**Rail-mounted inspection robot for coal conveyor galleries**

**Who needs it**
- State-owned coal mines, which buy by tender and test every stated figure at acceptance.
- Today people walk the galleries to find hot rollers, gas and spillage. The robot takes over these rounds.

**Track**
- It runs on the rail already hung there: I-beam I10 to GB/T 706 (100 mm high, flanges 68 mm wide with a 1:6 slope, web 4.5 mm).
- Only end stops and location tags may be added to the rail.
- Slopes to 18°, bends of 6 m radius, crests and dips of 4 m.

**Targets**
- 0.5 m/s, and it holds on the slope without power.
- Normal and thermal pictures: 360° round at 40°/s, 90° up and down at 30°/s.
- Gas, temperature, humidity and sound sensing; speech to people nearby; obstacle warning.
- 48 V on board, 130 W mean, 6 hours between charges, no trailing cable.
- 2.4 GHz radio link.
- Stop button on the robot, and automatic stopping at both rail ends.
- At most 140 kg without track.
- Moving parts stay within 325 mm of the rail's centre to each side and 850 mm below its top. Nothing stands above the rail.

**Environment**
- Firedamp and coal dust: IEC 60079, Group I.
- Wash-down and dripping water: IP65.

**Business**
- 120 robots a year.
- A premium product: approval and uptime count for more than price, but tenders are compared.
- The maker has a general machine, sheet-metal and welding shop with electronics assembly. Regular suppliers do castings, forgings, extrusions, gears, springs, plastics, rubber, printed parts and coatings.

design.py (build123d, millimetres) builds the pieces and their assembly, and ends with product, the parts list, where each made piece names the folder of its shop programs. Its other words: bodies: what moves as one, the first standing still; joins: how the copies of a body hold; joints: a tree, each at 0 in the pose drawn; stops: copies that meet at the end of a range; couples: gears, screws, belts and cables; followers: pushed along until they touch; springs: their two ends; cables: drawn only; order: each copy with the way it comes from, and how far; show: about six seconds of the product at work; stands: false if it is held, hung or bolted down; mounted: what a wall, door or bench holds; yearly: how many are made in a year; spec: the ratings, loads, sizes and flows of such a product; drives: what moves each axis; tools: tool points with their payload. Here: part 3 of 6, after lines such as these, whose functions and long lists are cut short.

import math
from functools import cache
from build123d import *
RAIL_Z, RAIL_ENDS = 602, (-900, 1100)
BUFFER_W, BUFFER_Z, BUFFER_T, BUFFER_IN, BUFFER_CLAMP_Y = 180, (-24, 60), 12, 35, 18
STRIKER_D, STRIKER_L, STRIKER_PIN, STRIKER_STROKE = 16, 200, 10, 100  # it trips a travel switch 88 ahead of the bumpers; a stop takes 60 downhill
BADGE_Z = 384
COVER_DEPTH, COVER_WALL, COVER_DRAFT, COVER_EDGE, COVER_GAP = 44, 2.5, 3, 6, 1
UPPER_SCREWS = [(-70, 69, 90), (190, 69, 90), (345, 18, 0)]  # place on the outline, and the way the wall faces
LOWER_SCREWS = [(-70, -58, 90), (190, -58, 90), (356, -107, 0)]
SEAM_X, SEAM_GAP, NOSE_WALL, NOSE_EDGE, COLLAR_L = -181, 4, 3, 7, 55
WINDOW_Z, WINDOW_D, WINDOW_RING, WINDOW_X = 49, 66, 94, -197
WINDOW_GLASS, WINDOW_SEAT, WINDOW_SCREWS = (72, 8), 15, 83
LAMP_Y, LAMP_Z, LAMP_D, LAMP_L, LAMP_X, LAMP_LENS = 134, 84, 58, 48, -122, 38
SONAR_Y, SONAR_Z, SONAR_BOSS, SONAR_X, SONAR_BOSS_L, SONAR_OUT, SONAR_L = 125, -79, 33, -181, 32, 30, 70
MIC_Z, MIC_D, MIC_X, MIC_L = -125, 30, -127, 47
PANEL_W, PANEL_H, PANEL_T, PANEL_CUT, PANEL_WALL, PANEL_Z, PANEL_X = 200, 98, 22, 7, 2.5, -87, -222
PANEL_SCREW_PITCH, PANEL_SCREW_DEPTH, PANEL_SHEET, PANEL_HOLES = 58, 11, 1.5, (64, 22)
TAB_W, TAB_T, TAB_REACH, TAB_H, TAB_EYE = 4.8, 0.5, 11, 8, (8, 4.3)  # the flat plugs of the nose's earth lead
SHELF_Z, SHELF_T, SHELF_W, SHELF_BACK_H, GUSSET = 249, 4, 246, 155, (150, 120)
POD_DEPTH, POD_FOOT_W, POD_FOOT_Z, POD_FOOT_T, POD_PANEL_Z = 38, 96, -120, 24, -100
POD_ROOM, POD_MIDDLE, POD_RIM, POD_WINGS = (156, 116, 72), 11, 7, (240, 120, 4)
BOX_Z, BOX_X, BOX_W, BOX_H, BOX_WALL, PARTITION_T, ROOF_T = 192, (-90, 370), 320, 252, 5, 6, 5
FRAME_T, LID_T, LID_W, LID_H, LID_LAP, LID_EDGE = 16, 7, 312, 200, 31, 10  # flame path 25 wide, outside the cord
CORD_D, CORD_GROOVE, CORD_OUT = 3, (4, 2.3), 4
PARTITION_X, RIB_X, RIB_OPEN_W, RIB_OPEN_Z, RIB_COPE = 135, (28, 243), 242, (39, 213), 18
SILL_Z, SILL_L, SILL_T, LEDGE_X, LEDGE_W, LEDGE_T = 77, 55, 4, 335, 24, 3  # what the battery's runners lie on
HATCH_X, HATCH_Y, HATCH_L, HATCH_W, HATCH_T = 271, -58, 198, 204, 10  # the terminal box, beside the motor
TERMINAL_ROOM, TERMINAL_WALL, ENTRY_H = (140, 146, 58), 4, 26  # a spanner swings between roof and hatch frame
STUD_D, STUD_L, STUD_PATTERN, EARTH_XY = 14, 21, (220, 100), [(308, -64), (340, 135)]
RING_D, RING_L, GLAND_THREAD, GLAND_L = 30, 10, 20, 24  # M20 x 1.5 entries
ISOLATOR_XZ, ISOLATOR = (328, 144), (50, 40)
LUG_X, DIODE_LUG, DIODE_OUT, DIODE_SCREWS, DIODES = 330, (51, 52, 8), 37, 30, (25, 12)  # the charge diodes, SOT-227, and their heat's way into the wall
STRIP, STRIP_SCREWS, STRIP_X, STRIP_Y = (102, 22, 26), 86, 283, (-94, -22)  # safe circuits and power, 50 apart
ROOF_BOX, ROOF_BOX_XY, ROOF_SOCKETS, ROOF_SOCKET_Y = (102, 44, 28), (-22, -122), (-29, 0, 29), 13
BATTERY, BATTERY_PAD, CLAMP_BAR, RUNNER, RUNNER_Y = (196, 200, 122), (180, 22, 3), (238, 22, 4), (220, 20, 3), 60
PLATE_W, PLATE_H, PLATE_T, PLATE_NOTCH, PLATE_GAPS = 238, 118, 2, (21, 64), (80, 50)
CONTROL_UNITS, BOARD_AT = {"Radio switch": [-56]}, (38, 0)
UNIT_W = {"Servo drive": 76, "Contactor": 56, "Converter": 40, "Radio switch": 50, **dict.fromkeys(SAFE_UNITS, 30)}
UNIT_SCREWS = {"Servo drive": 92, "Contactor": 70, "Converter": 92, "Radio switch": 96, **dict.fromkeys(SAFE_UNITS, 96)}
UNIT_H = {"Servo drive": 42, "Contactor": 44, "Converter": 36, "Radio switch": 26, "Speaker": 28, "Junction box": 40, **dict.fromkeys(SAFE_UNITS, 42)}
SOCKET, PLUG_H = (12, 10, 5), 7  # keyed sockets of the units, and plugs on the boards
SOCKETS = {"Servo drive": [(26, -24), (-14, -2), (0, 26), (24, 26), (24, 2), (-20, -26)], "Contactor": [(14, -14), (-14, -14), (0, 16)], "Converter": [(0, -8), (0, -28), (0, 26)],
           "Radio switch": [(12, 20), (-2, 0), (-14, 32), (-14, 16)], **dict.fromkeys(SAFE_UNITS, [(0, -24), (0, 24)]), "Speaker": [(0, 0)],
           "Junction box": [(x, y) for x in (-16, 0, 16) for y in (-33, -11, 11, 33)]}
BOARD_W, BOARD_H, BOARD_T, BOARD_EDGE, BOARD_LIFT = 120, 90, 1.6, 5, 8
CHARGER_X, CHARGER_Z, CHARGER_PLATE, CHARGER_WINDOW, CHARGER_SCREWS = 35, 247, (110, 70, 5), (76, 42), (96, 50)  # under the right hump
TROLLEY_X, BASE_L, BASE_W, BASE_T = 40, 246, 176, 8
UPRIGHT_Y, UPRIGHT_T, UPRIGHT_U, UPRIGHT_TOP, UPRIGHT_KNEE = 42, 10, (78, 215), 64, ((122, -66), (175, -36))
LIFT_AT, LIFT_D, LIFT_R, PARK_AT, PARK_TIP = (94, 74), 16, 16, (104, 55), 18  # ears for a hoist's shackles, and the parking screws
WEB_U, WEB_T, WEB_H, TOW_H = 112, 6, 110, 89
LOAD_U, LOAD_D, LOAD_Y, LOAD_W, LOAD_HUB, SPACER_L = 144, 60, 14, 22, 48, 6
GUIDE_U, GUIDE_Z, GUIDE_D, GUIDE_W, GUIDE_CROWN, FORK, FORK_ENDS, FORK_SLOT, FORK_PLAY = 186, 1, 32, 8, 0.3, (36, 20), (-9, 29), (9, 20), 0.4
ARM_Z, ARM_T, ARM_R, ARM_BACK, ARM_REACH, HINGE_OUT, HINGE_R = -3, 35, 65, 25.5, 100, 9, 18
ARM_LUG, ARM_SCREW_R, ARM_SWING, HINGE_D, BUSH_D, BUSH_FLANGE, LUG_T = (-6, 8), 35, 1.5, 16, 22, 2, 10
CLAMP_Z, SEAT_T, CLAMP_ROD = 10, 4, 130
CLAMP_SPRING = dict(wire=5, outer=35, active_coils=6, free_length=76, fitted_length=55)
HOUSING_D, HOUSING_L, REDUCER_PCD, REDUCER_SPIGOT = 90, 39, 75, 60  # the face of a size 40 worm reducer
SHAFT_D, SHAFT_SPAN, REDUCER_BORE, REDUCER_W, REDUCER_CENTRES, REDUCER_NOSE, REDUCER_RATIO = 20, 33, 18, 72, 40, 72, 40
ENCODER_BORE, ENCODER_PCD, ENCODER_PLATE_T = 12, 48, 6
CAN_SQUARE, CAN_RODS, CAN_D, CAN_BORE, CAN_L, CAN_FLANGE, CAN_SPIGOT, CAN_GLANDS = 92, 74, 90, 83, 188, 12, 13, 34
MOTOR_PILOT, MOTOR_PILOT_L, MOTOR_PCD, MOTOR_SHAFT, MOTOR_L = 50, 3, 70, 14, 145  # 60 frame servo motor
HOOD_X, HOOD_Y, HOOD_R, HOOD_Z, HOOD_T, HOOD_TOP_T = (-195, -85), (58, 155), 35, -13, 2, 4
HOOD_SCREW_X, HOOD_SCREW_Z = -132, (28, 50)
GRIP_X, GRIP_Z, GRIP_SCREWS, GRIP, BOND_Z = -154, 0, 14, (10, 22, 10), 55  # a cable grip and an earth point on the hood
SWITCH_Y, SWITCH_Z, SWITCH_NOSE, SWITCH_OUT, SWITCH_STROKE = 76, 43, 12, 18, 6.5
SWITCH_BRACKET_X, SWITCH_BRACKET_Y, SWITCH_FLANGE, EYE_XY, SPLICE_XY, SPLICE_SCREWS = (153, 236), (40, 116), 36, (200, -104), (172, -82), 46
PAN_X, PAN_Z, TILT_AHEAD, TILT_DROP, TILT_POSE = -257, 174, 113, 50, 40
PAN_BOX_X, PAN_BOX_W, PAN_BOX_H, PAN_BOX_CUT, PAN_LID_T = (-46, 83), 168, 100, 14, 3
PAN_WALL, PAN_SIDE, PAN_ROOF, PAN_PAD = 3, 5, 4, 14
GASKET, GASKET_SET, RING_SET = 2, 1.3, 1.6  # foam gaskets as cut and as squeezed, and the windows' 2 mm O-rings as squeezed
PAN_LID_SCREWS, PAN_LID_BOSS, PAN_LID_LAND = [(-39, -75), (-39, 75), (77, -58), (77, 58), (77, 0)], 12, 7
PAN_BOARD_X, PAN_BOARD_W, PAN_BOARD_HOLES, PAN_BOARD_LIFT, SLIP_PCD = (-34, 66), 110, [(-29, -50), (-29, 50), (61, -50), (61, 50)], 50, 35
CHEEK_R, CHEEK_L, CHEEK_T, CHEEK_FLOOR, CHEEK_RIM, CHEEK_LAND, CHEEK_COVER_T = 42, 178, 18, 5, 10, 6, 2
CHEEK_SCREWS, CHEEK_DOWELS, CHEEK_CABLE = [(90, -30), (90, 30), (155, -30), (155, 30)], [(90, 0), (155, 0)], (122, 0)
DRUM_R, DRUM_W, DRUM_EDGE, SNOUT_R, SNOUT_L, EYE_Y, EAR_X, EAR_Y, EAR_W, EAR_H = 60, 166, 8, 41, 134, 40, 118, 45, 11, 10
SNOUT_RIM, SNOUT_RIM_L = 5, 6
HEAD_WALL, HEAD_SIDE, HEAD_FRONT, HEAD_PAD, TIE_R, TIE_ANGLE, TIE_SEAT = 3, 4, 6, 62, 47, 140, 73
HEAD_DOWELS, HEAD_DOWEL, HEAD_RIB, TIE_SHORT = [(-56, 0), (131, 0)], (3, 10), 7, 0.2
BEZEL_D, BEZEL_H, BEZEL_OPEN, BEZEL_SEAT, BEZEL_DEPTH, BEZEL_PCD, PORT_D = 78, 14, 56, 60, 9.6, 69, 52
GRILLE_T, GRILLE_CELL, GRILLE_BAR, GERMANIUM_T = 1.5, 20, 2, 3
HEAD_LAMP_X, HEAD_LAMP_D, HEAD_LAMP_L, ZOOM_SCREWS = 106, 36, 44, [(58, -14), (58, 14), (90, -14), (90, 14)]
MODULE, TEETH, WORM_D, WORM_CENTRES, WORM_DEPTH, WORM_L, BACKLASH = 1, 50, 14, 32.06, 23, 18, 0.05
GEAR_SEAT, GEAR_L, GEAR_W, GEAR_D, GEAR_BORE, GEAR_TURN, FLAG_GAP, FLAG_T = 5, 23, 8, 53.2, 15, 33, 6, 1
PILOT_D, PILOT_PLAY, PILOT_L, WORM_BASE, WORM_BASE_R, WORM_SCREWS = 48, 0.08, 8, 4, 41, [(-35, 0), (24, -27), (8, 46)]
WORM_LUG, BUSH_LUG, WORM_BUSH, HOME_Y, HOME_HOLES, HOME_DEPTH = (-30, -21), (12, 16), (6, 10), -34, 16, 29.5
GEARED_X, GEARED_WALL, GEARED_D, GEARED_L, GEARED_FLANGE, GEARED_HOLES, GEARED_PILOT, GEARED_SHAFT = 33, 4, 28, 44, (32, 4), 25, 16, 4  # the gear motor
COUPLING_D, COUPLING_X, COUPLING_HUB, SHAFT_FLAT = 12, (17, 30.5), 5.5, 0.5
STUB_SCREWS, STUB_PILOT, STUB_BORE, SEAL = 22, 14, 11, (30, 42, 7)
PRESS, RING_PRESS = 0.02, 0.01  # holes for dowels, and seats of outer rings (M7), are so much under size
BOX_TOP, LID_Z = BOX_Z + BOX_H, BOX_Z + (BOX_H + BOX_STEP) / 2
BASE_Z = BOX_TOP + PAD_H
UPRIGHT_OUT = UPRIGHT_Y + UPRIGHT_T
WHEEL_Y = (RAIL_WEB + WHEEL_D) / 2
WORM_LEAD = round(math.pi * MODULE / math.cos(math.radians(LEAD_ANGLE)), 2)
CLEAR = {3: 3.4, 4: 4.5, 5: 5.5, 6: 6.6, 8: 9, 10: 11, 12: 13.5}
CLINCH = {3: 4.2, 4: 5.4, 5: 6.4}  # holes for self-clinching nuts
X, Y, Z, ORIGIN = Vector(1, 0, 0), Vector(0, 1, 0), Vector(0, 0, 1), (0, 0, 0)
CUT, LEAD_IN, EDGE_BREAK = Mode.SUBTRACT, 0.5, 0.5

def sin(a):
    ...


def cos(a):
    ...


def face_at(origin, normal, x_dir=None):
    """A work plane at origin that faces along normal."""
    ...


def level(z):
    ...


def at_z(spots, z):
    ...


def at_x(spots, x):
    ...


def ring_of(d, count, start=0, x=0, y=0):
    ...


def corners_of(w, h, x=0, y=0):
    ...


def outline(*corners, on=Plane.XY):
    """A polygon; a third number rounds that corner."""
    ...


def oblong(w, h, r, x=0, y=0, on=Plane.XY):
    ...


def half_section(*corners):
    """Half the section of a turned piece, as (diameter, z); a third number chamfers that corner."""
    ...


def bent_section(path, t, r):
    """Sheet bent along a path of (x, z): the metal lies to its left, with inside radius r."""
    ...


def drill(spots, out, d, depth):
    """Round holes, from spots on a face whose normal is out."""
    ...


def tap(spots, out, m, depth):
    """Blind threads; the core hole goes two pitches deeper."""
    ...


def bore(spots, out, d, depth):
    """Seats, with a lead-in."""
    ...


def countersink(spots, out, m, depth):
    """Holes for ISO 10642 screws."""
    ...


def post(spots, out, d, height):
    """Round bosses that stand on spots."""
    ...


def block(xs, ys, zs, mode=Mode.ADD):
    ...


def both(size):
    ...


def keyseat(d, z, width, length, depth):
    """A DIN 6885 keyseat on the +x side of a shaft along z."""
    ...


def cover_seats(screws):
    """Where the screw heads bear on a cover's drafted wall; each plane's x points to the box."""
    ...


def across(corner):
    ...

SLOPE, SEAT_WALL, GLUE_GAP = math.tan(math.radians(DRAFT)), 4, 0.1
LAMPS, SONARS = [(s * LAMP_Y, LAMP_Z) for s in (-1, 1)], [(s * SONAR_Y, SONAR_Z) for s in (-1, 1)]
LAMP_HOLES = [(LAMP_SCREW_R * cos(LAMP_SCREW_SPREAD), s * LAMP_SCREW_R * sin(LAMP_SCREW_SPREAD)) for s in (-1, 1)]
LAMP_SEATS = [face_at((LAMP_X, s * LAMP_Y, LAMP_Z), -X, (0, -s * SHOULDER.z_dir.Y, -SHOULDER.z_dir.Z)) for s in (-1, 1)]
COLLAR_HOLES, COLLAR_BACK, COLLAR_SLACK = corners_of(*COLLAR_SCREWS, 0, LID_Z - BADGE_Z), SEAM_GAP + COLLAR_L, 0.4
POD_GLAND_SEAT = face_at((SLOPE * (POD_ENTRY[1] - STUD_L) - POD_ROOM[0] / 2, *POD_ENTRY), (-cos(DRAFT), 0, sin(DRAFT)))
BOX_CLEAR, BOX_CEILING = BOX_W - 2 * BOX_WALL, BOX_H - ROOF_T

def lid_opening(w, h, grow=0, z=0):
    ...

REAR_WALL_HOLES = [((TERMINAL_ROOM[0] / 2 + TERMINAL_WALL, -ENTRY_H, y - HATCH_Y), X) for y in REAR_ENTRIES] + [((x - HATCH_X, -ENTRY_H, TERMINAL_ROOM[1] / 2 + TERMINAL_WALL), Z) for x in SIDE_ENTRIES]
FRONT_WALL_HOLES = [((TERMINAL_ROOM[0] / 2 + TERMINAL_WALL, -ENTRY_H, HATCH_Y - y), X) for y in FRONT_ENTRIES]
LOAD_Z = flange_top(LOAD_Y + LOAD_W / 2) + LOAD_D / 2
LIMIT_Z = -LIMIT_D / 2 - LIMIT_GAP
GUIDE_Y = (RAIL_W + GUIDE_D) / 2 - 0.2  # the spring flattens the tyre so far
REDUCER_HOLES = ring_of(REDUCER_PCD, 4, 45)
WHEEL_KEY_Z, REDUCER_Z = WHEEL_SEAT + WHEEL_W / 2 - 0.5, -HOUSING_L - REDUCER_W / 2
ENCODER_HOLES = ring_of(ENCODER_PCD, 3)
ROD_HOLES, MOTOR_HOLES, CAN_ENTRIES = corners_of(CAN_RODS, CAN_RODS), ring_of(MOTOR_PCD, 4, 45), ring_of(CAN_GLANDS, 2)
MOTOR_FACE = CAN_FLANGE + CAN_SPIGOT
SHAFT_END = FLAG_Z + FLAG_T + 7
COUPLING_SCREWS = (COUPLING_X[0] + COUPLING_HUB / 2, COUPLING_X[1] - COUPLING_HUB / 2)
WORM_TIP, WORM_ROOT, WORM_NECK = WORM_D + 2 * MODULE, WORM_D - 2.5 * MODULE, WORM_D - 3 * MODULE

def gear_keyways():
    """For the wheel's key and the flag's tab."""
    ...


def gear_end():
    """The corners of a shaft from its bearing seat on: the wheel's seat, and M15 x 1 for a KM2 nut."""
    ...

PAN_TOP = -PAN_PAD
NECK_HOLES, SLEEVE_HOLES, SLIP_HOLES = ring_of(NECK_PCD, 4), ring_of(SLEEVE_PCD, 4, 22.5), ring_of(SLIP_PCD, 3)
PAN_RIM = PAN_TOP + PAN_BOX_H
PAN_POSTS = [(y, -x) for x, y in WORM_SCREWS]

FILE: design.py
def pan_plan(side=0, ends=0, z=0):
    """The housing's outline, drawn in by so much at the sides and at the ends."""
    front, back, half, cut = PAN_BOX_X[0] + ends, PAN_BOX_X[1] - ends, PAN_BOX_W / 2 - side, PAN_BOX_CUT - (side + ends) / 4
    return outline((front, -half, 2), (back - cut, -half, 4), (back, cut - half, 4), (back, half - cut, 4), (back - cut, half, 4), (front, half, 2), on=level(z))


def pan_casting(stock=0):
    """An investment casting, with stock on its top, rim, sides and pads."""
    with BuildPart() as room:
        with BuildSketch(level(PAN_TOP + PAN_ROOF)) as plan:
            add(pan_plan(PAN_SIDE, PAN_WALL))
            with Locations(*PAN_LID_SCREWS):
                Circle(PAN_LID_BOSS / 2, mode=CUT)
            offset(amount=-2.5)
            offset(amount=2.5)
        extrude(amount=PAN_BOX_H, dir=Z)
        drill(at_z(PAN_POSTS + PAN_BOARD_HOLES, stock), Z, 9, PAN_PAD + stock)
        fillet(room.faces().sort_by(Axis.Z)[0].edges(), 1.5)
    with BuildPart() as tub:
        extrude(pan_plan(z=PAN_TOP - stock), PAN_BOX_H + 2 * stock, dir=Z)
        if stock:
            block((PAN_BOX_X[0] + 2, PAN_BOX_X[1] - PAN_BOX_CUT - 2), both(PAN_BOX_W + 2 * stock), (PAN_TOP - stock, PAN_RIM + stock))
        add(room.part, mode=CUT)
        drill([(0, 0, PAN_TOP - stock)], -Z, PILOT_D - 4 * stock, PAN_ROOF + stock)
    return tub.part


def cheek_spots(spots, side):
    """Spots of a cheek, as they lie on a side of the pan housing."""
    return [(x - TILT_AHEAD, side * PAN_BOX_W / 2, PAN_TOP + TILT_DROP + y) for x, y in spots]


@cache
def make_pan_housing():
    with BuildPart() as housing:
        add(pan_casting())
        with BuildSketch(level(PAN_RIM)):  # the lid bears on five lands, which set the gasket's squeeze
            add(pan_plan())
            with Locations(*PAN_LID_SCREWS):
                Circle(PAN_LID_LAND / 2, mode=CUT)
        extrude(amount=-GASKET_SET, mode=CUT)
        bore([(0, 0, PAN_TOP)], -Z, PILOT_D, PAN_ROOF)
        drill(at_z(SLEEVE_HOLES, PAN_TOP), -Z, CLEAR[5], PAN_ROOF)
        tap(at_z(PAN_POSTS, 0), Z, 4, 8)
        tap(at_z(PAN_BOARD_HOLES, 0), Z, 3, 7)
        tap(at_z(PAN_LID_SCREWS, PAN_RIM), Z, 4, 10)
        for side in (-1, 1):
            drill(cheek_spots(CHEEK_SCREWS, side), Y * side, 5, PAN_SIDE)
            drill(cheek_spots(CHEEK_DOWELS, side), Y * side, 4 - PRESS, PAN_SIDE)
        drill(cheek_spots([CHEEK_CABLE], 1), Y, 14, PAN_SIDE)
    return housing.part


def make_pan_lid():
    with BuildPart() as plate:
        extrude(pan_plan(), PAN_LID_T, dir=Z)
        drill(at_z(PAN_LID_SCREWS, 0), -Z, CLEAR[4], PAN_LID_T)
    return plate.part


def make_pan_gasket():
    with BuildPart() as gasket:
        extrude(pan_plan(), GASKET, dir=Z)
        extrude(pan_plan(15, 13), GASKET, dir=Z, mode=CUT)
        drill(at_z(PAN_LID_SCREWS, 0), -Z, PAN_LID_LAND + 0.4, GASKET)
    return gasket.part


def make_pan_board():
    """It drives both gear motors and carries the slip ring"""
    with BuildPart() as board:
        extrude(oblong(PAN_BOARD_X[1] - PAN_BOARD_X[0], PAN_BOARD_W, 3, sum(PAN_BOARD_X) / 2), BOARD_T)
        drill([ORIGIN], -Z, 23, BOARD_T)
        drill(at_z(PAN_BOARD_HOLES + SLIP_HOLES, 0), -Z, 3.2, BOARD_T)
    return board.part


# ======== Cheeks: the origin lies on the tilt axis, in the inner face
STUB_HOLES = ring_of(STUB_SCREWS, 3, 60)
CHEEK_KNEE = TILT_AHEAD + PAN_BOX_X[0]
CHEEK_COVER_HOLES = [(CHEEK_LAND / 2 - CHEEK_R, 0)] + [(x, s * y) for s in (-1, 1) for x, y in ((0, CHEEK_R - CHEEK_LAND / 2), (CHEEK_KNEE + 8, (PAN_BOX_H - CHEEK_LAND) / 2), (CHEEK_L - 10, (PAN_BOX_H - CHEEK_LAND) / 2))]


def cheek_plan(inset=0, z=0):
    r, half = CHEEK_R - inset, PAN_BOX_H / 2 - inset
    slope = math.degrees(math.asin((PAN_BOX_H / 2 - CHEEK_R) / CHEEK_KNEE))
    knee, touch = (half - r * cos(slope)) / math.tan(math.radians(slope)) - r * sin(slope), (-r * sin(slope), r * cos(slope))
    with BuildSketch(level(z)) as plan:
        with BuildLine():
            Polyline(touch, (knee, half), (CHEEK_L - inset, half), (CHEEK_L - inset, -half), (knee, -half), (touch[0], -touch[1]))
            ThreePointArc(touch, (-r, 0), (touch[0], -touch[1]))
        make_face()
        fillet(plan.vertices().group_by(Axis.X)[-1], 7)
    return plan.sketch


def make_cheek():
    """Its pocket is the cables' way to the tilt axis. The cover bears on the rim's outer land; the gasket lies in a rebate inside the screws."""
    with BuildPart() as cheek:
        extrude(cheek_plan(), CHEEK_T, dir=Z)
        extrude(cheek_plan(CHEEK_RIM, CHEEK_FLOOR), CHEEK_T, dir=Z, mode=CUT)
        extrude(cheek_plan(CHEEK_LAND, CHEEK_T - GASKET_SET), GASKET_SET, dir=Z, mode=CUT)
        drill([ORIGIN, (*CHEEK_CABLE, 0)], -Z, STUB_PILOT, CHEEK_FLOOR)
        drill(at_z(STUB_HOLES, 0), -Z, CLEAR[4], CHEEK_FLOOR)
        drill(at_z(CHEEK_SCREWS, 0), -Z, CLEAR[5], CHEEK_FLOOR)
        drill(at_z(CHEEK_DOWELS, 0), -Z, 4.05, CHEEK_FLOOR)
        tap(at_z(CHEEK_COVER_HOLES, CHEEK_T), Z, 3, 7)
    return cheek.part


def make_cheek_gasket():
    with BuildPart() as gasket:
        extrude(cheek_plan(CHEEK_LAND + 0.3), GASKET, dir=Z)
        extrude(cheek_plan(CHEEK_RIM + 1), GASKET, dir=Z, mode=CUT)
    return gasket.part


def make_cheek_cover():
    with BuildPart() as cover:
        extrude(cheek_plan(), CHEEK_COVER_T, dir=Z)
        drill(at_z(CHEEK_COVER_HOLES, 0), -Z, CLEAR[3], CHEEK_COVER_T)
    return cover.part


STUB_FACE = HEAD_PAD - PAN_BOX_W / 2


def stub(end):
    """Screwed to a cheek; z runs into the head, from its pads"""
    land, seat = HEAD_PAD - DRUM_W / 2 + SEAL[2] - 0.5, GEAR_SEAT - 7
    with BuildPart() as shaft:
        revolve(half_section((end[-1][0], STUB_FACE - 4), (STUB_PILOT - 0.04, STUB_FACE - 4, 0.5), (STUB_PILOT - 0.04, STUB_FACE), (SEAL[0], STUB_FACE, 0.3), (SEAL[0], land, 1), (23.5, land), (23.5, seat), (20.01, seat), *end), Axis.Z)
        tap(at_z([(x, -y) for x, y in STUB_HOLES], STUB_FACE), -Z, 4, 6.5)
    return shaft.part


def make_drive_stub():
    with BuildPart() as shaft:
        add(stub([*gear_end(), (0, SHAFT_END)]))
        gear_keyways()
    return shaft.part


def make_cable_stub():
    return stub([(20.01, GEAR_SEAT + 1, 0.7), (STUB_BORE, GEAR_SEAT + 1)])


# ======== Camera head: two shells from one casting. z runs outward from the middle of the seam along the tilt axis, x toward the windows
HEAD_DRIVE = face_at((0, 0, HEAD_PAD), -Z, Vector(cos(GEAR_TURN), sin(GEAR_TURN)))
HEAD_POSTS = [tuple(HEAD_DRIVE.from_local_coords(p))[:2] for p in WORM_SCREWS]
TIES = [(TIE_R * cos(TIE_ANGLE), s * TIE_R * sin(TIE_ANGLE)) for s in (-1, 1)]
EARS = [(EAR_X, s * EAR_Y) for s in (-1, 1)]
BEZEL_HOLES = ring_of(BEZEL_PCD, 4, 45)
LAMP_PAD = (DRUM_W / 2 - 9, DRUM_W / 2)


def snout_section(r, middle, skirt, x=0):
    with BuildSketch(Plane.YZ.offset(x)) as section:
        with BuildLine():
            Polyline((-r, middle), (-r, -skirt), (r, -skirt), (r, middle))
            ThreePointArc((r, middle), (0, middle + r), (-r, middle))
        make_face()
    return section.sketch


def head_form(wall, side, front, skirt):
    """Drum and snout as one solid, within so much wall."""
    with BuildPart() as form:
        post([(0, 0, -skirt)], Z, 2 * (DRUM_R - wall), DRUM_W / 2 - side + skirt)
        fillet(form.edges().sort_by(Axis.Z)[-1], DRUM_EDGE - wall)
        extrude(snout_section(SNOUT_R - wall, EYE_Y, skirt), SNOUT_L - front, dir=X)
    return form.part


@cache
def head_casting(stock=0):
    """An investment casting, with stock on its seam, front, pads and boss."""
    side = DRUM_W / 2
    with BuildPart() as room:
        add(head_form(HEAD_WALL, HEAD_SIDE, HEAD_FRONT, stock + 1))
        drill([(*HEAD_DOWELS[0], side)], Z, HEAD_RIB, side + stock + 1)  # leaves a rib for the rear dowel
    with BuildPart() as shell:
        add(head_form(0, 0, -stock, stock))
        extrude(snout_section(SNOUT_R + SNOUT_RIM, side - SNOUT_R - SNOUT_RIM, stock, SNOUT_L - SNOUT_RIM_L), SNOUT_RIM_L + stock, dir=X)
        with BuildSketch(level(-stock)), Locations((EAR_X, 0)):
            SlotCenterToCenter(2 * EAR_Y, EAR_W, rotation=90)
        extrude(amount=EAR_H + stock)
        add(room.part, mode=CUT)
        post([(0, 0, side - 1)], -Z, PILOT_D + 2, side - 1 - HEAD_PAD)
        post([(0, 0, HEAD_PAD)], -Z, PILOT_D + 2 if stock else PILOT_D - PILOT_PLAY, PILOT_L + stock)
        post(at_z(HEAD_POSTS, side - 1), -Z, 9, side - 1 - HEAD_PAD + stock)
        post(at_z(TIES, side - 1), -Z, 12, side - 1 - TIE_SEAT + stock)
        post([(HEAD_LAMP_X, 0, LAMP_PAD[0])], Z, 22, LAMP_PAD[1] - LAMP_PAD[0])
        drill([(0, 0, side)], Z, 29, side)
    return shell.part


def head_shell(ear, dowel):
    """The shells meet metal to metal, with sealant; two dowels keep their bearing seats in line."""
    side = DRUM_W / 2
    with BuildPart() as shell:
        add(head_casting())
        bore([(0, 0, side)], Z, SEAL[1], SEAL[2])
        bore([(0, 0, side - SEAL[2])], Z, 32 - RING_PRESS, side - SEAL[2] - HEAD_PAD + GEAR_SEAT)  # 6804
        tap(at_z(HEAD_POSTS, HEAD_PAD), -Z, 4, 8)
        drill(at_z(TIES, side), Z, CLEAR[4], side - TIE_SEAT)
        drill(at_z(TIES, side), Z, 8, 4.5)
        drill(at_z(EARS, 0), -Z, ear, EAR_H)
        drill(at_z(HEAD_DOWELS, 0), -Z, dowel, HEAD_DOWEL[1] / 2 + 2)
        drill([(SNOUT_L, 0, EYE_Y)], X, PORT_D, HEAD_FRONT)
        drill(at_x(ring_of(BEZEL_PCD, 4, 45, 0, EYE_Y), SNOUT_L), X, 3, HEAD_FRONT)
    return shell.part


def make_head_shell_right():
    return head_shell(4, HEAD_DOWEL[0] - PRESS)


def make_head_shell_left():
    with BuildPart() as shell:
        add(head_shell(CLEAR[4], HEAD_DOWEL[0] + 0.03))
        drill([(HEAD_LAMP_X, 0, LAMP_PAD[1])], Z, 10.5, LAMP_PAD[1] - LAMP_PAD[0])
    return shell.part


TIE_ENDS = (TIE_SHORT - TIE_SEAT, TIE_SEAT)


def make_tie_pillar():
    """A little short, so that the seam shuts first."""
    with BuildPart() as pillar:
        revolve(half_section((0, TIE_ENDS[0]), (8, TIE_ENDS[0], 0.5), (8, TIE_ENDS[1], 0.5), (0, TIE_ENDS[1])), Axis.Z)
        for end, z in zip((-1, 1), TIE_ENDS):
            tap([(0, 0, z)], Z * end, 4, 10)
    return pillar.part


def make_camera_plate():
    with BuildPart() as plate:
        with BuildSketch() as plan:
            Circle(WORM_BASE_R)
            with Locations(*HEAD_POSTS):
                Circle(6.5)
            with Locations((50, 0)):
                RectangleRounded(100, 44, 4)
            Circle(PILOT_D / 2 + 0.5, mode=CUT)
        extrude(amount=PLATE_T)
        drill(at_z(HEAD_POSTS, 0), -Z, CLEAR[4], PLATE_T)
        drill(at_z(ZOOM_SCREWS, 0), -Z, CLEAR[3], PLATE_T)
    return plate.part


def make_bezel():
    with BuildPart() as bezel:
        revolve(half_section((BEZEL_SEAT, 0, 0.4), (BEZEL_D, 0, 0.3), (BEZEL_D, BEZEL_H, 1), (BEZEL_OPEN, BEZEL_H, 2), (BEZEL_OPEN, BEZEL_DEPTH), (BEZEL_SEAT, BEZEL_DEPTH)), Axis.Z)
        countersink(at_z(BEZEL_HOLES, BEZEL_H), Z, 3, BEZEL_H)
    return bezel.part


def make_lens_grille():
    """A honeycomb that shields the germanium window."""
    with BuildPart() as grille:
        with BuildSketch() as cells:
            with Locations((0, 0), *ring_of(2 * GRILLE_CELL, 6, 30)):
                RegularPolygon((GRILLE_CELL - GRILLE_BAR) / 2, 6, major_radius=False)
            Circle(BEZEL_OPEN / 2 - 3, mode=Mode.INTERSECT)
        post([ORIGIN], Z, BEZEL_SEAT - 0.5, GRILLE_T)
        extrude(cells.sketch, GRILLE_T, mode=CUT)
    return grille.part


# ======== Standard parts, to their sizes. A screw's origin is the face that bears; nuts and bearings stand on z = 0
def spun(*corners):
    with BuildPart() as part:
        revolve(half_section(*corners), Axis.Z)
    return part.part


def hexagon(flats, z, height, mode=Mode.ADD):
    with BuildSketch(level(z)) as section:
        RegularPolygon(flats / 2, 6, major_radius=False)
    extrude(section.sketch, height, mode=mode)


def screw(m, length, head, key, top, deep):
    with BuildPart() as part:
        revolve(half_section((0, -length), (m, -length, min(0.12 * m, 0.6)), *head, (0, top)), Axis.Z)
        hexagon(key, top - deep, deep, CUT)
    return part.part


@cache
def cap_screw(m, length):
    head, key = {3: (5.5, 2.5), 4: (7, 3), 5: (8.5, 4), 6: (10, 5), 8: (13, 6), 12: (18, 10)}[m]
    return screw(m, length, [(m, 0), (head, 0), (head, m, m / 10)], key, m, 0.55 * m)

@cache
def button_screw(m, length):
    head, key = {3: (5.7, 2), 4: (7.6, 2.5), 5: (9.5, 3), 6: (10.5, 4)}[m]
    return screw(m, length, [(m, 0), (head, 0), (head, 0.08 * m), (0.9 * head, 0.22 * m), (0.45 * head, 0.55 * m)], key, 0.55 * m, 0.33 * m)


@cache
def sunk_screw(m, length):
    return screw(m, length, [(m, -0.62 * m), (2.24 * m, 0)], {3: 2, 5: 3, 6: 4}[m], 0, 0.44 * m)


def set_screw(m, length):
    return screw(m, length, [(m, 0)], m / 2, 0, 0.39 * length)


FLATS = {4: 7, 6: 10, 8: 13, 10: 16, 12: 18, 16: 24, 18: 24, 22: 27}


@cache
def nut(m, height):
    with BuildPart() as part:
        hexagon(FLATS[m], 0, height)
        drill([ORIGIN], -Z, m, height)
    return part.part


def lock_nut(m):
    height, collar, top = {6: (5.2, 9.4, 7), 8: (6.8, 12.2, 9.2)}[m]
    with BuildPart() as part:
        add(nut(m, height))
        revolve(half_section((m, height), (collar, height), (collar, top, top / 10), (m, top)), Axis.Z)
    return part.part


def clinch_nut(m):
    d, height = {3: (6.3, 1.5), 4: (7.9, 2), 5: (8.7, 2)}[m]
    return spun((m, -0.9), (CLINCH[m], -0.9), (CLINCH[m], 0), (d, 0), (d, height), (m, height))


def hex_bolt(m, length):
    with BuildPart() as part:
        hexagon(FLATS[m], 0, {8: 5.3, 10: 6.4}[m])
        revolve(half_section((0, -length), (m, -length, 0.6), (m, 0), (0, 0)), Axis.Z)
    return part.part


def rod(m, length):
    return spun((0, -length), (m, -length, 0.6), (m, 0), (0, 0))


def dowel(d, length):
    return spun((0, 0), (d, 0, d / 10), (d, length, d / 10), (0, length))


def disc(d, t):
    return spun((0, 0), (d, 0, 0.3), (d, t, 0.3), (0, t))


def tube(bore, d, length, z=0):
    return spun((bore, z), (d, z), (d, z + length), (bore, z + length))


BEARINGS = {"6001": (12, 17.1, 28, 8), "6204": (20, 28.6, 47, 14), "6804": (20, 23.8, 32, 7), "608": (8, 12.5, 22, 7)}


def inner_ring(kind):
    bore, shoulder, _, width = BEARINGS[kind]
    return spun((bore, 0, 0.3), (shoulder, 0), (shoulder, width), (bore, width, 0.3))


def outer_ring(kind):
    _, shoulder, d, width = BEARINGS[kind]
    return spun((shoulder + 0.1, 0.3), (0.35 * shoulder + 0.65 * d, 0.3), (0.35 * shoulder + 0.65 * d, 0), (d, 0, 0.3), (d, width, 0.3), (0.35 * shoulder + 0.65 * d, width),
                (0.35 * shoulder + 0.65 * d, width - 0.3), (shoulder + 0.1, width - 0.3))


def shaft_nut(m, d, height):
    """DIN 981; its coned face bears, on z = 0."""
    with BuildPart() as part:
        revolve(half_section((m, 0), (d - 5, 0), (d, 1.5), (d, height), (m, height)), Axis.Z)
        with PolarLocations(d / 2, 4):
            Box(4, 4, 3 * height, mode=CUT)
    return part.part


def key(d, width, length, depth):
    """DIN 6885 A, as it lies in a shaft along z."""
    with BuildPart() as part:
        with BuildSketch(face_at((d / 2 - depth, 0, 0), X, Z)):
            SlotOverall(length, width)
        extrude(amount=width)
    return part.part


def e_clip():
    with BuildPart() as part:
        add(tube(12, 23, 1.3))
        block((0, 12), both(10.3), (0, 1.3), CUT)
    return part.part


def o_ring(bore, cord):
    with BuildPart() as part:
        Torus((bore + cord) / 2, cord / 2)
    return part.part


def lid_cord(w, h):
    with BuildPart() as part:
        path = lid_opening(w, h, CORD_OUT, CORD_GROOVE[1] / 2).face().outer_wire()
        with BuildSketch(face_at(path @ 0, path % 0, Z)):
            Circle(CORD_D / 2)
        sweep(path=path)
    return part.part


def lip_seal():
    bore, d, width = SEAL
    return spun((bore + 2, 0), (d, 0), (d, width), (d - 3, width), (d - 3, 1.5), (bore + 4, 1.5), (bore + 4, width - 2), (bore, width - 2), (bore, width - 3))


def hex_spacer(m, flats, length, stem):
    with BuildPart() as part:
        hexagon(flats, 0, length)
        post([ORIGIN], -Z, m, stem)
        drill([(0, 0, length)], Z, m, 2 * m + 2)
    return part.part


def gland():
    with BuildPart() as part:
        revolve(half_section((12, -15), (GLAND_THREAD, -15, 0.8), (GLAND_THREAD, 8), (23, 8), (23, GLAND_L, 3), (12, GLAND_L)), Axis.Z)
        hexagon(24, 0, 5)
        hexagon(24, 9, 10)
        drill([(0, 0, GLAND_L)], Z, 12, GLAND_L)
    return part.part


def small_gland():
    with BuildPart() as part:
        revolve(half_section((0, -8), (12, -8), (12, 5.5), (16.8, 5.5), (16.8, 16), (12, 22), (0, 22)), Axis.Z)
        hexagon(15, 0, 3.5)
        drill([(0, 0, 22)], Z, 6.5, 30)
    return part.part


def earth_tab():
    with BuildPart() as tab:
        extrude(bent_section([(0, 0), (TAB_REACH, 0), (TAB_REACH, TAB_H)], TAB_T, TAB_T), TAB_W / 2, both=True)
        post([ORIGIN], Z, TAB_EYE[0], TAB_T)
        drill([ORIGIN], -Z, TAB_EYE[1], TAB_T)
    return tab.part


def line_bushing():
    with BuildPart() as part:
        hexagon(24, 0, 7)
        post([ORIGIN], -Z, GLAND_THREAD, 16)
        drill([(0, 0, 7)], Z, 10, 23)
    return part.part


COUPLER_H = 18


def antenna_coupler():
    with BuildPart() as part:
        hexagon(24, 0, 8)
        post([ORIGIN], -Z, GLAND_THREAD, 16)
        post([ORIGIN], Z, 10, COUPLER_H)
    return part.part


# ======== Bought units, by their outsides
def cased(w, h, pitch, sockets=()):
    """A unit in a case with two ears, pitch apart along y."""
    with BuildPart() as part:
        extrude(oblong(w, pitch - 12, 3), h)
        chamfer(part.faces().sort_by(Axis.Z)[-1].edges(), 1.5)
        extrude(oblong(min(w, 24), pitch + 10, 3), 3)
        drill(at_z(ring_of(pitch, 2, 90), 0), -Z, CLEAR[4], 3)
        for x, y in sockets:
            extrude(oblong(*SOCKET[:2], 1, x, y, level(h)), SOCKET[2])
    return part.part


def unit(name):
    return cased(UNIT_W[name], UNIT_H[name], UNIT_SCREWS[name], SOCKETS[name])


def potted(w, length, h, holes, m, seat):
    """A potted unit with sunk screw holes."""
    with BuildPart() as part:
        extrude(oblong(w, length, 3), h)
        chamfer(part.faces().sort_by(Axis.Z)[-1].edges(), 1.5)
        drill(at_z(holes, 0), -Z, CLEAR[m], h)
        drill(at_z(holes, h), Z, 1.5 * m + 2, h - seat)
    return part.part


def guide_roller():
    edge, half = GUIDE_D / 2 - GUIDE_CROWN, GUIDE_W / 2
    with BuildPart() as part:
        with BuildSketch(Plane.XZ):
            with BuildLine():
                Polyline((edge, -half), (6.3, -half), (6.3, half), (edge, half))
                ThreePointArc((edge, half), (GUIDE_D / 2, 0), (edge, -half))
            make_face()
        revolve(axis=Axis.Z)
    return part.part


def hood_box():
    with BuildPart() as part:
        extrude(oblong(30, 44, 3), 22)
        drill(at_z(ring_of(HOOD_SCREW_Z[1] - HOOD_SCREW_Z[0], 2, 90), 0), -Z, 4, 8)
    return part.part


def cable_grip():
    with BuildPart() as part:
        extrude(oblong(*GRIP[:2], 2), GRIP[2])
        drill(at_z(ring_of(GRIP_SCREWS, 2, 90), 0), -Z, 4, 8)
        drill([(GRIP[0] / 2, 0, GRIP[2] - 3)], X, 4, GRIP[0])
    return part.part


STRIP_HOLES = ring_of(STRIP_SCREWS, 2)


def roof_junction():
    """Three sockets on top, one in front and two behind."""
    length, _, h = ROOF_BOX
    with BuildPart() as part:
        add(potted(*ROOF_BOX, STRIP_HOLES, 6, 4))
        post([(x, -ROOF_SOCKET_Y, h) for x in ROOF_SOCKETS], Z, 12, SOCKET[2])
        post([(-length / 2, ROOF_SOCKET_Y, h / 2)], -X, 12, SOCKET[2])
        post([(length / 2, s * ROOF_SOCKET_Y, h / 2) for s in (-1, 1)], X, 12, SOCKET[2])
    return part.part


FUSE_W, FUSE_SCREWS, FUSE_Y, BATTERY_SOCKETS, STRAP = 26, 50, (55, -80), [(-20, 16), (-58, -38)], (100, (32, 44), 26)
FUSE_HOLES = [hole for y in FUSE_Y for hole in ring_of(FUSE_SCREWS, 2, 90, y)]


def battery():
    """Its rear face lies on z = 0, with a strap to pull it by, and the sockets for power and for charging."""
    (length, w, h), (grip, band, out) = BATTERY, STRAP
    with BuildPart() as part:
        block(both(grip), band, (0, out))
        block(both(grip - 4), band, (0, out - 2), CUT)
        extrude(oblong(w, h, 6), -length)
        for socket in BATTERY_SOCKETS:
            block(socket, (-14, 2), (0, 15))
        drill(at_z(FUSE_HOLES, 0), Z, 4, 8)
    return part.part


def key_isolator():
    """It is screwed into the wall from inside; z points out."""
    d, length = ISOLATOR
    with BuildPart() as part:
        add(spun((0, -length), (d, -length, 2), (d, 0), (GLAND_THREAD, 0), (GLAND_THREAD, 16, 0.8), (16, 16), (16, 28, 1), (0, 28)))
        block(both(2), both(9), (20, 28), CUT)
    return part.part


def reducer_case():
    """The origin lies on the output's axis, in the upper face."""
    middle, worm = -REDUCER_W / 2, (0, REDUCER_CENTRES, -REDUCER_W / 2)
    with BuildPart() as part:
        post([ORIGIN], -Z, 88, REDUCER_W)
        post([ORIGIN], Z, REDUCER_SPIGOT - 0.05, 2.5)
        extrude(oblong(100, 120, 14, 0, 10, level(-8)), 16 - REDUCER_W)
        post([worm], X, 56, REDUCER_NOSE)
        extrude(oblong(CAN_SQUARE, CAN_SQUARE, 9, REDUCER_CENTRES, middle, Plane.YZ.offset(REDUCER_NOSE)), -10)
        drill([(0, 0, 3)], Z, 30.4, REDUCER_W + 3)
        drill([(0, 0, middle + 14)], Z, 62, 28)
        drill([(REDUCER_NOSE, *worm[1:])], X, 26, REDUCER_NOSE + 42)
        drill([(REDUCER_NOSE, *worm[1:])], X, MOTOR_PILOT, MOTOR_PILOT_L + 0.5)
        drill([(REDUCER_NOSE - 32, *worm[1:])], X, 36.2, 10.1)
        drill(at_z(REDUCER_HOLES, 0), Z, 6, 14)
        drill(at_x(corners_of(CAN_RODS, CAN_RODS, *worm[1:]), REDUCER_NOSE), X, 6, 10)
    return part.part


def reducer_wheel():
    with BuildPart() as part:
        add(spun((REDUCER_BORE, -35), (30, -35), (30, -13.95), (40, -13.95), (40, -11), (55, -11), (55, 11), (40, 11), (40, 13.95), (30, 13.95), (30, 37), (REDUCER_BORE, 37)))
        block((0, REDUCER_BORE / 2 + 2.8), both(6), (-35, 37), CUT)
    return part.part


def reducer_worm():
    with BuildPart() as part:
        add(spun((0, -REDUCER_NOSE - 40), (24, -REDUCER_NOSE - 40), (24, -42.05), (36, -42.05), (36, -32.05), (24, -32.05), (24, -4), (MOTOR_SHAFT, -4), (MOTOR_SHAFT, -30), (0, -30)))
        block((0, MOTOR_SHAFT / 2 + 2.3), both(5), (-30, -4), CUT)
    return part.part


def servo_stator():
    with BuildPart() as part:
        extrude(oblong(60, 60, 9), MOTOR_L)
        post([ORIGIN], -Z, MOTOR_PILOT - 0.03, MOTOR_PILOT_L)
        drill(at_z(MOTOR_HOLES, 0), -Z, CLEAR[5], 8)
        drill(at_z(MOTOR_HOLES, MOTOR_L), Z, 12, MOTOR_L - 8)
        drill([(0, 0, -3)], -Z, MOTOR_SHAFT + 0.2, 20)
        drill([(0, 0, 12)], -Z, 36, 75)
        drill([(0, 0, 87)], -Z, 52, MOTOR_L - 91)
        post(at_z(CAN_ENTRIES, MOTOR_L), Z, 14, SOCKET[2])  # its sockets
    return part.part


def servo_rotor():
    with BuildPart() as part:
        add(spun((0, -50), (MOTOR_SHAFT, -50, 0.5), (MOTOR_SHAFT, 16), (35, 16), (35, 82), (10, 82), (10, 134), (0, 134)))
        keyseat(MOTOR_SHAFT, -38, 5, 18, 3)
    return part.part


def odometer_case():
    with BuildPart() as part:
        add(spun((24.2, 0), (58, 0), (58, 42, 2), (24.2, 42)))
        drill(at_z(ENCODER_HOLES, 0), -Z, 3, 7)
    return part.part


def odometer_rotor():
    with BuildPart() as part:
        add(tube(ENCODER_BORE, 24, 51, 1))
        drill([(12, 0, 46)], X, 4, 8)
    return part.part


def throat_gap(h):
    """The gap that the worm's thread sweeps in its wheel, h off the wheel's middle plane."""
    rolling, reach = WORM_LEAD * TEETH / (2 * math.pi), WORM_TIP / 2 + MODULE / 4
    root, rim = WORM_CENTRES - math.sqrt(reach**2 - h**2), GEAR_D / 2 + 0.1

    def flank(r, side):
        most, turns = math.acos(min(root / r, 1)), []
        for a in (most * k / 40 for k in range(-40, 41)):
            off = WORM_CENTRES - r * math.cos(a)
            x = side * (WORM_LEAD / 4 + BACKLASH / 2 - (math.hypot(off, h) - WORM_D / 2) * math.tan(math.radians(20))) - WORM_LEAD * math.atan2(h, off) / (2 * math.pi)
            turns.append(side * (a - (r * math.sin(a) - x) / rolling))
        return r * math.sin(side * max(turns)), r * math.cos(max(turns))

    left, right = [[flank(r, side) for r in (root + 0.1, (2 * root + rim) / 3, (root + 2 * rim) / 3, rim)] for side in (-1, 1)]
    with BuildSketch(level(WORM_DEPTH - GEAR_SEAT + h)) as gap:
        with BuildLine():
            Spline(*left)
            Line(left[-1], right[-1])
            Spline(*right[::-1])
            Line(right[0], left[0])
        make_face()
    return gap.sketch


def worm_wheel():
    """Throated, so that it meets the worm along a line. z = 0 is the hub's nose."""
    middle, half = WORM_DEPTH - GEAR_SEAT, GEAR_W / 2
    with BuildPart() as gap:
        loft([throat_gap((half + 0.1) * k / 2) for k in range(-2, 3)])
    with BuildPart() as wheel:
        revolve(half_section((GEAR_BORE, 0), (23.5, 0), (23.5, 4), (28, 4, 0.5), (28, middle - half), (GEAR_D, middle - half), (GEAR_D, middle + half), (28, middle + half), (28, GEAR_L), (GEAR_BORE, GEAR_L)), Axis.Z)
        with Locations((0, 0, middle)):
            Torus(WORM_CENTRES, WORM_D / 2 - MODULE, mode=CUT)
        with PolarLocations(0, TEETH):
            add(gap.part, mode=CUT)
        block((0, GEAR_BORE / 2 + 2.3), both(5), (0, GEAR_L), CUT)
    return wheel.part


def coupling():
    (start, end), hub = COUPLING_X, COUPLING_HUB
    with BuildPart() as part:
        revolve(half_section((0, start + hub), (GEARED_SHAFT, start + hub), (GEARED_SHAFT, start), (COUPLING_D, start, 0.3), (COUPLING_D, end, 0.3), (GEARED_SHAFT, end), (GEARED_SHAFT, end - hub), (0, end - hub)), Axis.Z)
        drill([(COUPLING_D / 2, 0, z) for z in COUPLING_SCREWS], X, 3, COUPLING_D / 2)
    return part.part


GEARED_SOCKET = 33


def geared_case():
    """Motor and planetary head lie behind z = 0."""
    square, t = GEARED_FLANGE
    with BuildPart() as part:
        extrude(oblong(square, square, 3), -t)
        post([ORIGIN], -Z, GEARED_D, GEARED_L)
        post([ORIGIN], Z, GEARED_PILOT - 0.05, 2)
        block(both(SOCKET[0]), (-GEARED_D / 2 - SOCKET[2], 0), (-GEARED_SOCKET - SOCKET[1] / 2, SOCKET[1] / 2 - GEARED_SOCKET))
        drill([(0, 0, 2)], Z, GEARED_SHAFT + 0.1, 8)
        drill([(0, 0, -5)], Z, 16, 24)
        drill(at_z(corners_of(GEARED_HOLES, GEARED_HOLES), 0), Z, CLEAR[3], t)
    return part.part


def geared_shaft():
    end = GEARED_X - COUPLING_X[1] + COUPLING_HUB - 0.5
    with BuildPart() as part:
        add(spun((0, -28), (15.5, -28), (15.5, -6), (GEARED_SHAFT - 0.01, -6), (GEARED_SHAFT - 0.01, end, 0.3), (0, end)))
        block((GEARED_SHAFT / 2 - SHAFT_FLAT, GEARED_SHAFT), both(GEARED_SHAFT), (2.5, end), CUT)
    return part.part


def home_switch():
    """Its slot faces +y."""
    with BuildPart() as part:
        block(both(HOME_HOLES + 8), (-5, 5), (0, 3))
        block(both(8), (-5, 16), (0, 10))
        block(both(8), (9, 16), (3, 7), CUT)
        block(both(6), both(8), (10, 14))  # its socket
        drill(at_z(ring_of(HOME_HOLES, 2), 0), -Z, CLEAR[3], 3)
    return part.part


def slip_ring_case():
    with BuildPart() as part:
        add(spun((8.2, -3.5), (44, -3.5), (44, 0), (22, 0), (22, 26), (0, 26), (0, 20), (8.2, 20)))
        drill(at_z(SLIP_HOLES, 0), Z, 3, 3.5)
    return part.part


def zoom_camera():
    """Its mounting face lies on z = 0, the lens looks along x."""
    front, axis = SNOUT_L - HEAD_FRONT - 2, EYE_Y - HEAD_PAD + PLATE_T
    with BuildPart() as part:
        block((44, front - 18), both(46), (-40, 0))
        post([(front, 0, axis)], -X, 39, 20)
        block((40, 44), both(SOCKET[0]), (-36, -28))  # sockets: to the pan board, and to the thermal camera
        block((98, 108), both(SOCKET[0]), (-43, -40))
        drill([(front, 0, axis)], X, 30, 3)
        drill(at_z(ZOOM_SCREWS, 0), Z, 3, 6)
    return part.part


def nose_camera():
    with BuildPart() as part:
        add(spun((0, 6), (30, 6), (44, 0), (WINDOW_RING - 4, 0), (WINDOW_RING - 4, 3), (54, 3), (54, 55, 2), (0, 55)))
        drill(at_z(ring_of(WINDOW_SCREWS, 3, 270), 0), -Z, CLEAR[3], 3)
    return part.part


def nose_lamp():
    with BuildPart() as part:
        add(spun((0, 0), (LAMP_D, 0, 0.5), (LAMP_D, LAMP_L - 12), (LAMP_LENS + 8, LAMP_L, 1), (LAMP_LENS, LAMP_L), (LAMP_LENS, LAMP_L - 4), (0, LAMP_L - 4)))
        drill(at_z(LAMP_HOLES, 0), -Z, 4, 9)
    return part.part


def head_lamp():
    with BuildPart() as part:
        add(spun((4, -15), (10, -15), (10, 0), (20, 0), (20, 8), (4, 8)))
        post([(-HEAD_LAMP_L / 2, 0, HEAD_LAMP_D / 2 + 1)], X, HEAD_LAMP_D, HEAD_LAMP_L)
        chamfer(part.faces().sort_by(Axis.X)[0].edges(), 6)
        drill([(HEAD_LAMP_L / 2, 0, HEAD_LAMP_D / 2 + 1)], X, HEAD_LAMP_D - 7, 3)
        add(tube(12, 17.4, RING_SET), mode=CUT)  # for the O-ring under its foot
    return part.part


def travel_switch():
    with BuildPart() as part:
        extrude(oblong(28, 28, 3), -58)
        add(spun((0, 0), (18, 0), (18, SWITCH_NOSE, 0.6), (0, SWITCH_NOSE)))
        drill([(0, 0, SWITCH_NOSE)], Z, 8, SWITCH_NOSE + 16)
        drill([(0, 0, -16)], Z, 12, 4 + SWITCH_STROKE)
    return part.part


def striker_case():
    """Its mouth lies on z = 0."""
    bore, floor = STRIKER_PIN + 0.1, -20 - STRIKER_STROKE
    return spun((0, -STRIKER_L), (STRIKER_D, -STRIKER_L, 1), (STRIKER_D, 0, 1), (bore, 0), (bore, -14), (12.1, -14), (12.1, floor), (0, floor))


def thermal_camera():
    """Its flange lies between two O-rings."""
    flange = BEZEL_DEPTH - GRILLE_T - GERMANIUM_T - 2 * RING_SET
    with BuildPart() as part:
        add(spun((0, -40), (40, -40, 2), (40, 0), (BEZEL_SEAT - 0.4, 0), (BEZEL_SEAT - 0.4, flange), (26, flange), (22, 0), (0, 0)))
        block(both(SOCKET[0]), (-23, 0), (-37, -27))  # its socket
    return part.part


def gas_sensor():
    with BuildPart() as part:
        extrude(oblong(50, 46, 5), 50)
        add(spun((0, -24), (30, -24, 1), (30, 0), (0, 0)))
    return part.part


def patch_antenna():
    with BuildPart() as part:
        block(both(160), both(68), (8, 10))
        post(at_z(corners_of(130, 48), 0), Z, 14, 8)
    return part.part


def eye_bolt(m):
    """DIN 580."""
    stem, collar, height, middle, ring, wire = {6: (13, 17, 7, 17, 11, 3), 10: (17, 25, 8, 22.5, 17.5, 5)}[m]
    with BuildPart() as part:
        add(spun((0, -stem), (m, -stem, 0.6), (m, 0), (collar, 0), (0.88 * collar, height), (0, height)))
        with Locations(face_at((0, 0, middle), Y)):
            Torus(ring, wire)
    return part.part


# ======== Where every copy stands
def spot(origin, normal=Z, x_dir=None):
    return face_at(origin, normal, x_dir).location


def on(frames, spots, out=Z, x_dir=None):
    """The places at these spots of each frame, facing out."""
    return [frame * spot(p, out, x_dir) for frame in (frames if isinstance(frames, list) else [frames]) for p in spots]


def up(frames, *heights):
    return on(frames, [(0, 0, z) for z in heights])


def over_tabs(seats):
    """The places of screws; those with an earth tab under the head stand so much higher."""
    return [seat * Pos(0, 0, TAB_T if seat in TAB_SEATS else 0) for seat in seats]


def other_side(plane):
    return face_at(across(plane.origin), across(plane.z_dir), across(plane.x_dir))


SIDES, WORLD = (-1, 1), Location()
CORNERS = [(end, side) for end in SIDES for side in SIDES]
BOX, NOSE, SHELF, TOP = Pos(0, 0, BOX_Z), Pos(SEAM_X, 0, BADGE_Z), Pos(0, 0, SHELF_Z), Pos(0, 0, RAIL_Z + UPRIGHT_TOP)
ENDS = [spot((x, 0, LID_Z), X * s, Y * s) for x, s in zip(BOX_X, SIDES)]
HATCH, WALL = Pos(HATCH_X, HATCH_Y, BOX_TOP + TERMINAL_ROOM[2] + HATCH_T), spot((PARTITION_X, 0, BOX_Z), X)
FRONT_WALL, REAR_WALL = [spot((HATCH_X, HATCH_Y, BOX_TOP), Y * s, X * s) for s in SIDES]
ENTRIES = [wall * spot(centre, out) for wall, holes in ((FRONT_WALL, FRONT_WALL_HOLES), (REAR_WALL, REAR_WALL_HOLES)) for centre, out in holes]
KEY = BOX * spot((ISOLATOR_XZ[0], BOX_CLEAR / 2, ISOLATOR_XZ[1]), Y)
DIODE_SEAT = spot((LUG_X + DIODE_LUG[2], DIODE_OUT - BOX_CLEAR / 2, LID_Z), X)
POD = ENDS[1] * Pos(0, 0, LID_T)
POWER = spot((PARTITION_X - STUD_L, 0, LID_Z), -X, -Y)
CONTROL = POWER * Pos(0, 0, PLATE_T + PLATE_GAPS[0])
SAFETY = CONTROL * Pos(0, 0, PLATE_T + PLATE_GAPS[1])
BOARD = CONTROL * Pos(*BOARD_AT, BOARD_LIFT)
BATTERY_Z, BATTERY_END = BOX_Z + SILL_Z + RUNNER[2], PARTITION_X + PARTITION_T + BATTERY_PAD[2] + BATTERY[0]
PACK = spot((BATTERY_END, 0, BATTERY_Z + BATTERY[2] / 2), X)
BARS = [spot((BATTERY_END, 0, LID_Z + s * STUD_PATTERN[1] / 2), X) for s in SIDES]
TERMINALS = [Pos(STRIP_X, y, BOX_TOP) for y in STRIP_Y] + [Pos(*ROOF_BOX_XY, BOX_TOP)]  # both strips, and the junction box on the roof
EARTHS = on(WORLD, at_z(EARTH_XY, BOX_TOP))  # among the terminals, and outside
CHARGER = spot((CHARGER_X, BOX_W / 2, BOX_Z + CHARGER_Z), Y, -X)
LEFT, RIGHT = face_at((0, -BOX_W / 2 - COVER_GAP, BADGE_Z), -Y), face_at((0, BOX_W / 2 + COVER_GAP, BADGE_Z), Y, -X)
COVER_SEATS = [Plane(LEFT.location * seat.location) for seat in cover_seats(LOWER_SCREWS + UPPER_SCREWS)]
COVER_SEATS += [other_side(seat) for seat in COVER_SEATS]
PANELS = [NOSE * spot((PANEL_X, 0, PANEL_Z), -X, -Y), POD * Pos(0, POD_PANEL_Z, POD_DEPTH)]
COLLAR_SEATS = on(NOSE, at_x(COLLAR_HOLES, COLLAR_BACK - NOSE_WALL), -X, Z)
PEDESTAL_SEATS = [at for panel, wall in zip(PANELS, (SEAT_WALL, NOSE_WALL)) for at in on(panel, at_z(corners_of(*PANEL_HOLES), -wall), -Z, -X)]
TAB_SEATS = [COLLAR_SEATS[3], PEDESTAL_SEATS[1]]  # one screw goes into the shelf, the other into the front panel's back
WINDOW = NOSE * spot((WINDOW_X + WINDOW_SEAT, 0, WINDOW_Z), X)
LAMP_PLACES = [NOSE * seat.location for seat in LAMP_SEATS]
SONAR_PLACES, POD_FACE, POD_GLAND = on(NOSE, at_x(SONARS, SONAR_X), -X), POD * Pos(0, 0, POD_ROOM[2]), POD * POD_GLAND_SEAT.location
MIC = NOSE * spot((MIC_X, 0, MIC_Z), -X)
BUFFERS = [spot((x - s * BUFFER_IN, 0, RAIL_Z), -X * s, -Y * s) * Pos(0, 0, -BUFFER_T) for x, s in zip(RAIL_ENDS, SIDES)]
LOADS = [spot((TROLLEY_X + e * LOAD_U, s * LOAD_Y, RAIL_Z + LOAD_Z), Y * s) for e, s in CORNERS]
LIMITS = [spot((TROLLEY_X + e * LOAD_U, s * UPRIGHT_Y, RAIL_Z + LIMIT_Z), Y * s) for e, s in CORNERS]
GUIDES = [spot((TROLLEY_X + e * GUIDE_U, s * GUIDE_Y, RAIL_Z + GUIDE_Z), Y * s) for e, s in CORNERS]
ROLLERS = [Pos(frame.position) for frame in GUIDES]
PARKS = [spot((TROLLEY_X + PARK_AT[0], s * UPRIGHT_OUT, RAIL_Z + PARK_AT[1]), Y * s) for s in SIDES]
TOWS = [spot((TROLLEY_X + e * (WEB_U + WEB_T / 2), 0, BASE_Z + BASE_T + TOW_H), X * e) for e in SIDES]
ARMS = [Pos(TROLLEY_X, s * WHEEL_Y, RAIL_Z + ARM_Z) * Rot(0, 0, 90 - 90 * s) for s in SIDES]
HINGES = [Pos(TROLLEY_X - ARM_REACH, s * (WHEEL_Y + HINGE_OUT), RAIL_Z + ARM_Z) * Rot(0, 0, 90 - 90 * s) for s in SIDES]
CLAMPS = [spot((TROLLEY_X + ARM_REACH, s * (WHEEL_Y + ARM_LUG[1]), RAIL_Z + CLAMP_Z), Y * s) for s in SIDES]
CLAMP_END = 2 * SEAT_T + CLAMP_SPRING["fitted_length"]
ODOMETER = ARMS[0] * spot((0, 0, -HOUSING_L - ENCODER_PLATE_T), -Z)
CAN = ARMS[1] * spot((REDUCER_NOSE, REDUCER_CENTRES, REDUCER_Z), X)
CAN_END = 2 * CAN_FLANGE + CAN_L
MOTOR = CAN * Pos(0, 0, MOTOR_FACE)
SWITCHES = [spot((HOOD_X[0] + HOOD_T, -SWITCH_Y, RAIL_Z + SWITCH_Z), -X), spot((SWITCH_BRACKET_X[1] - HOOD_TOP_T, -SWITCH_Y, RAIL_Z + SWITCH_Z), X)]
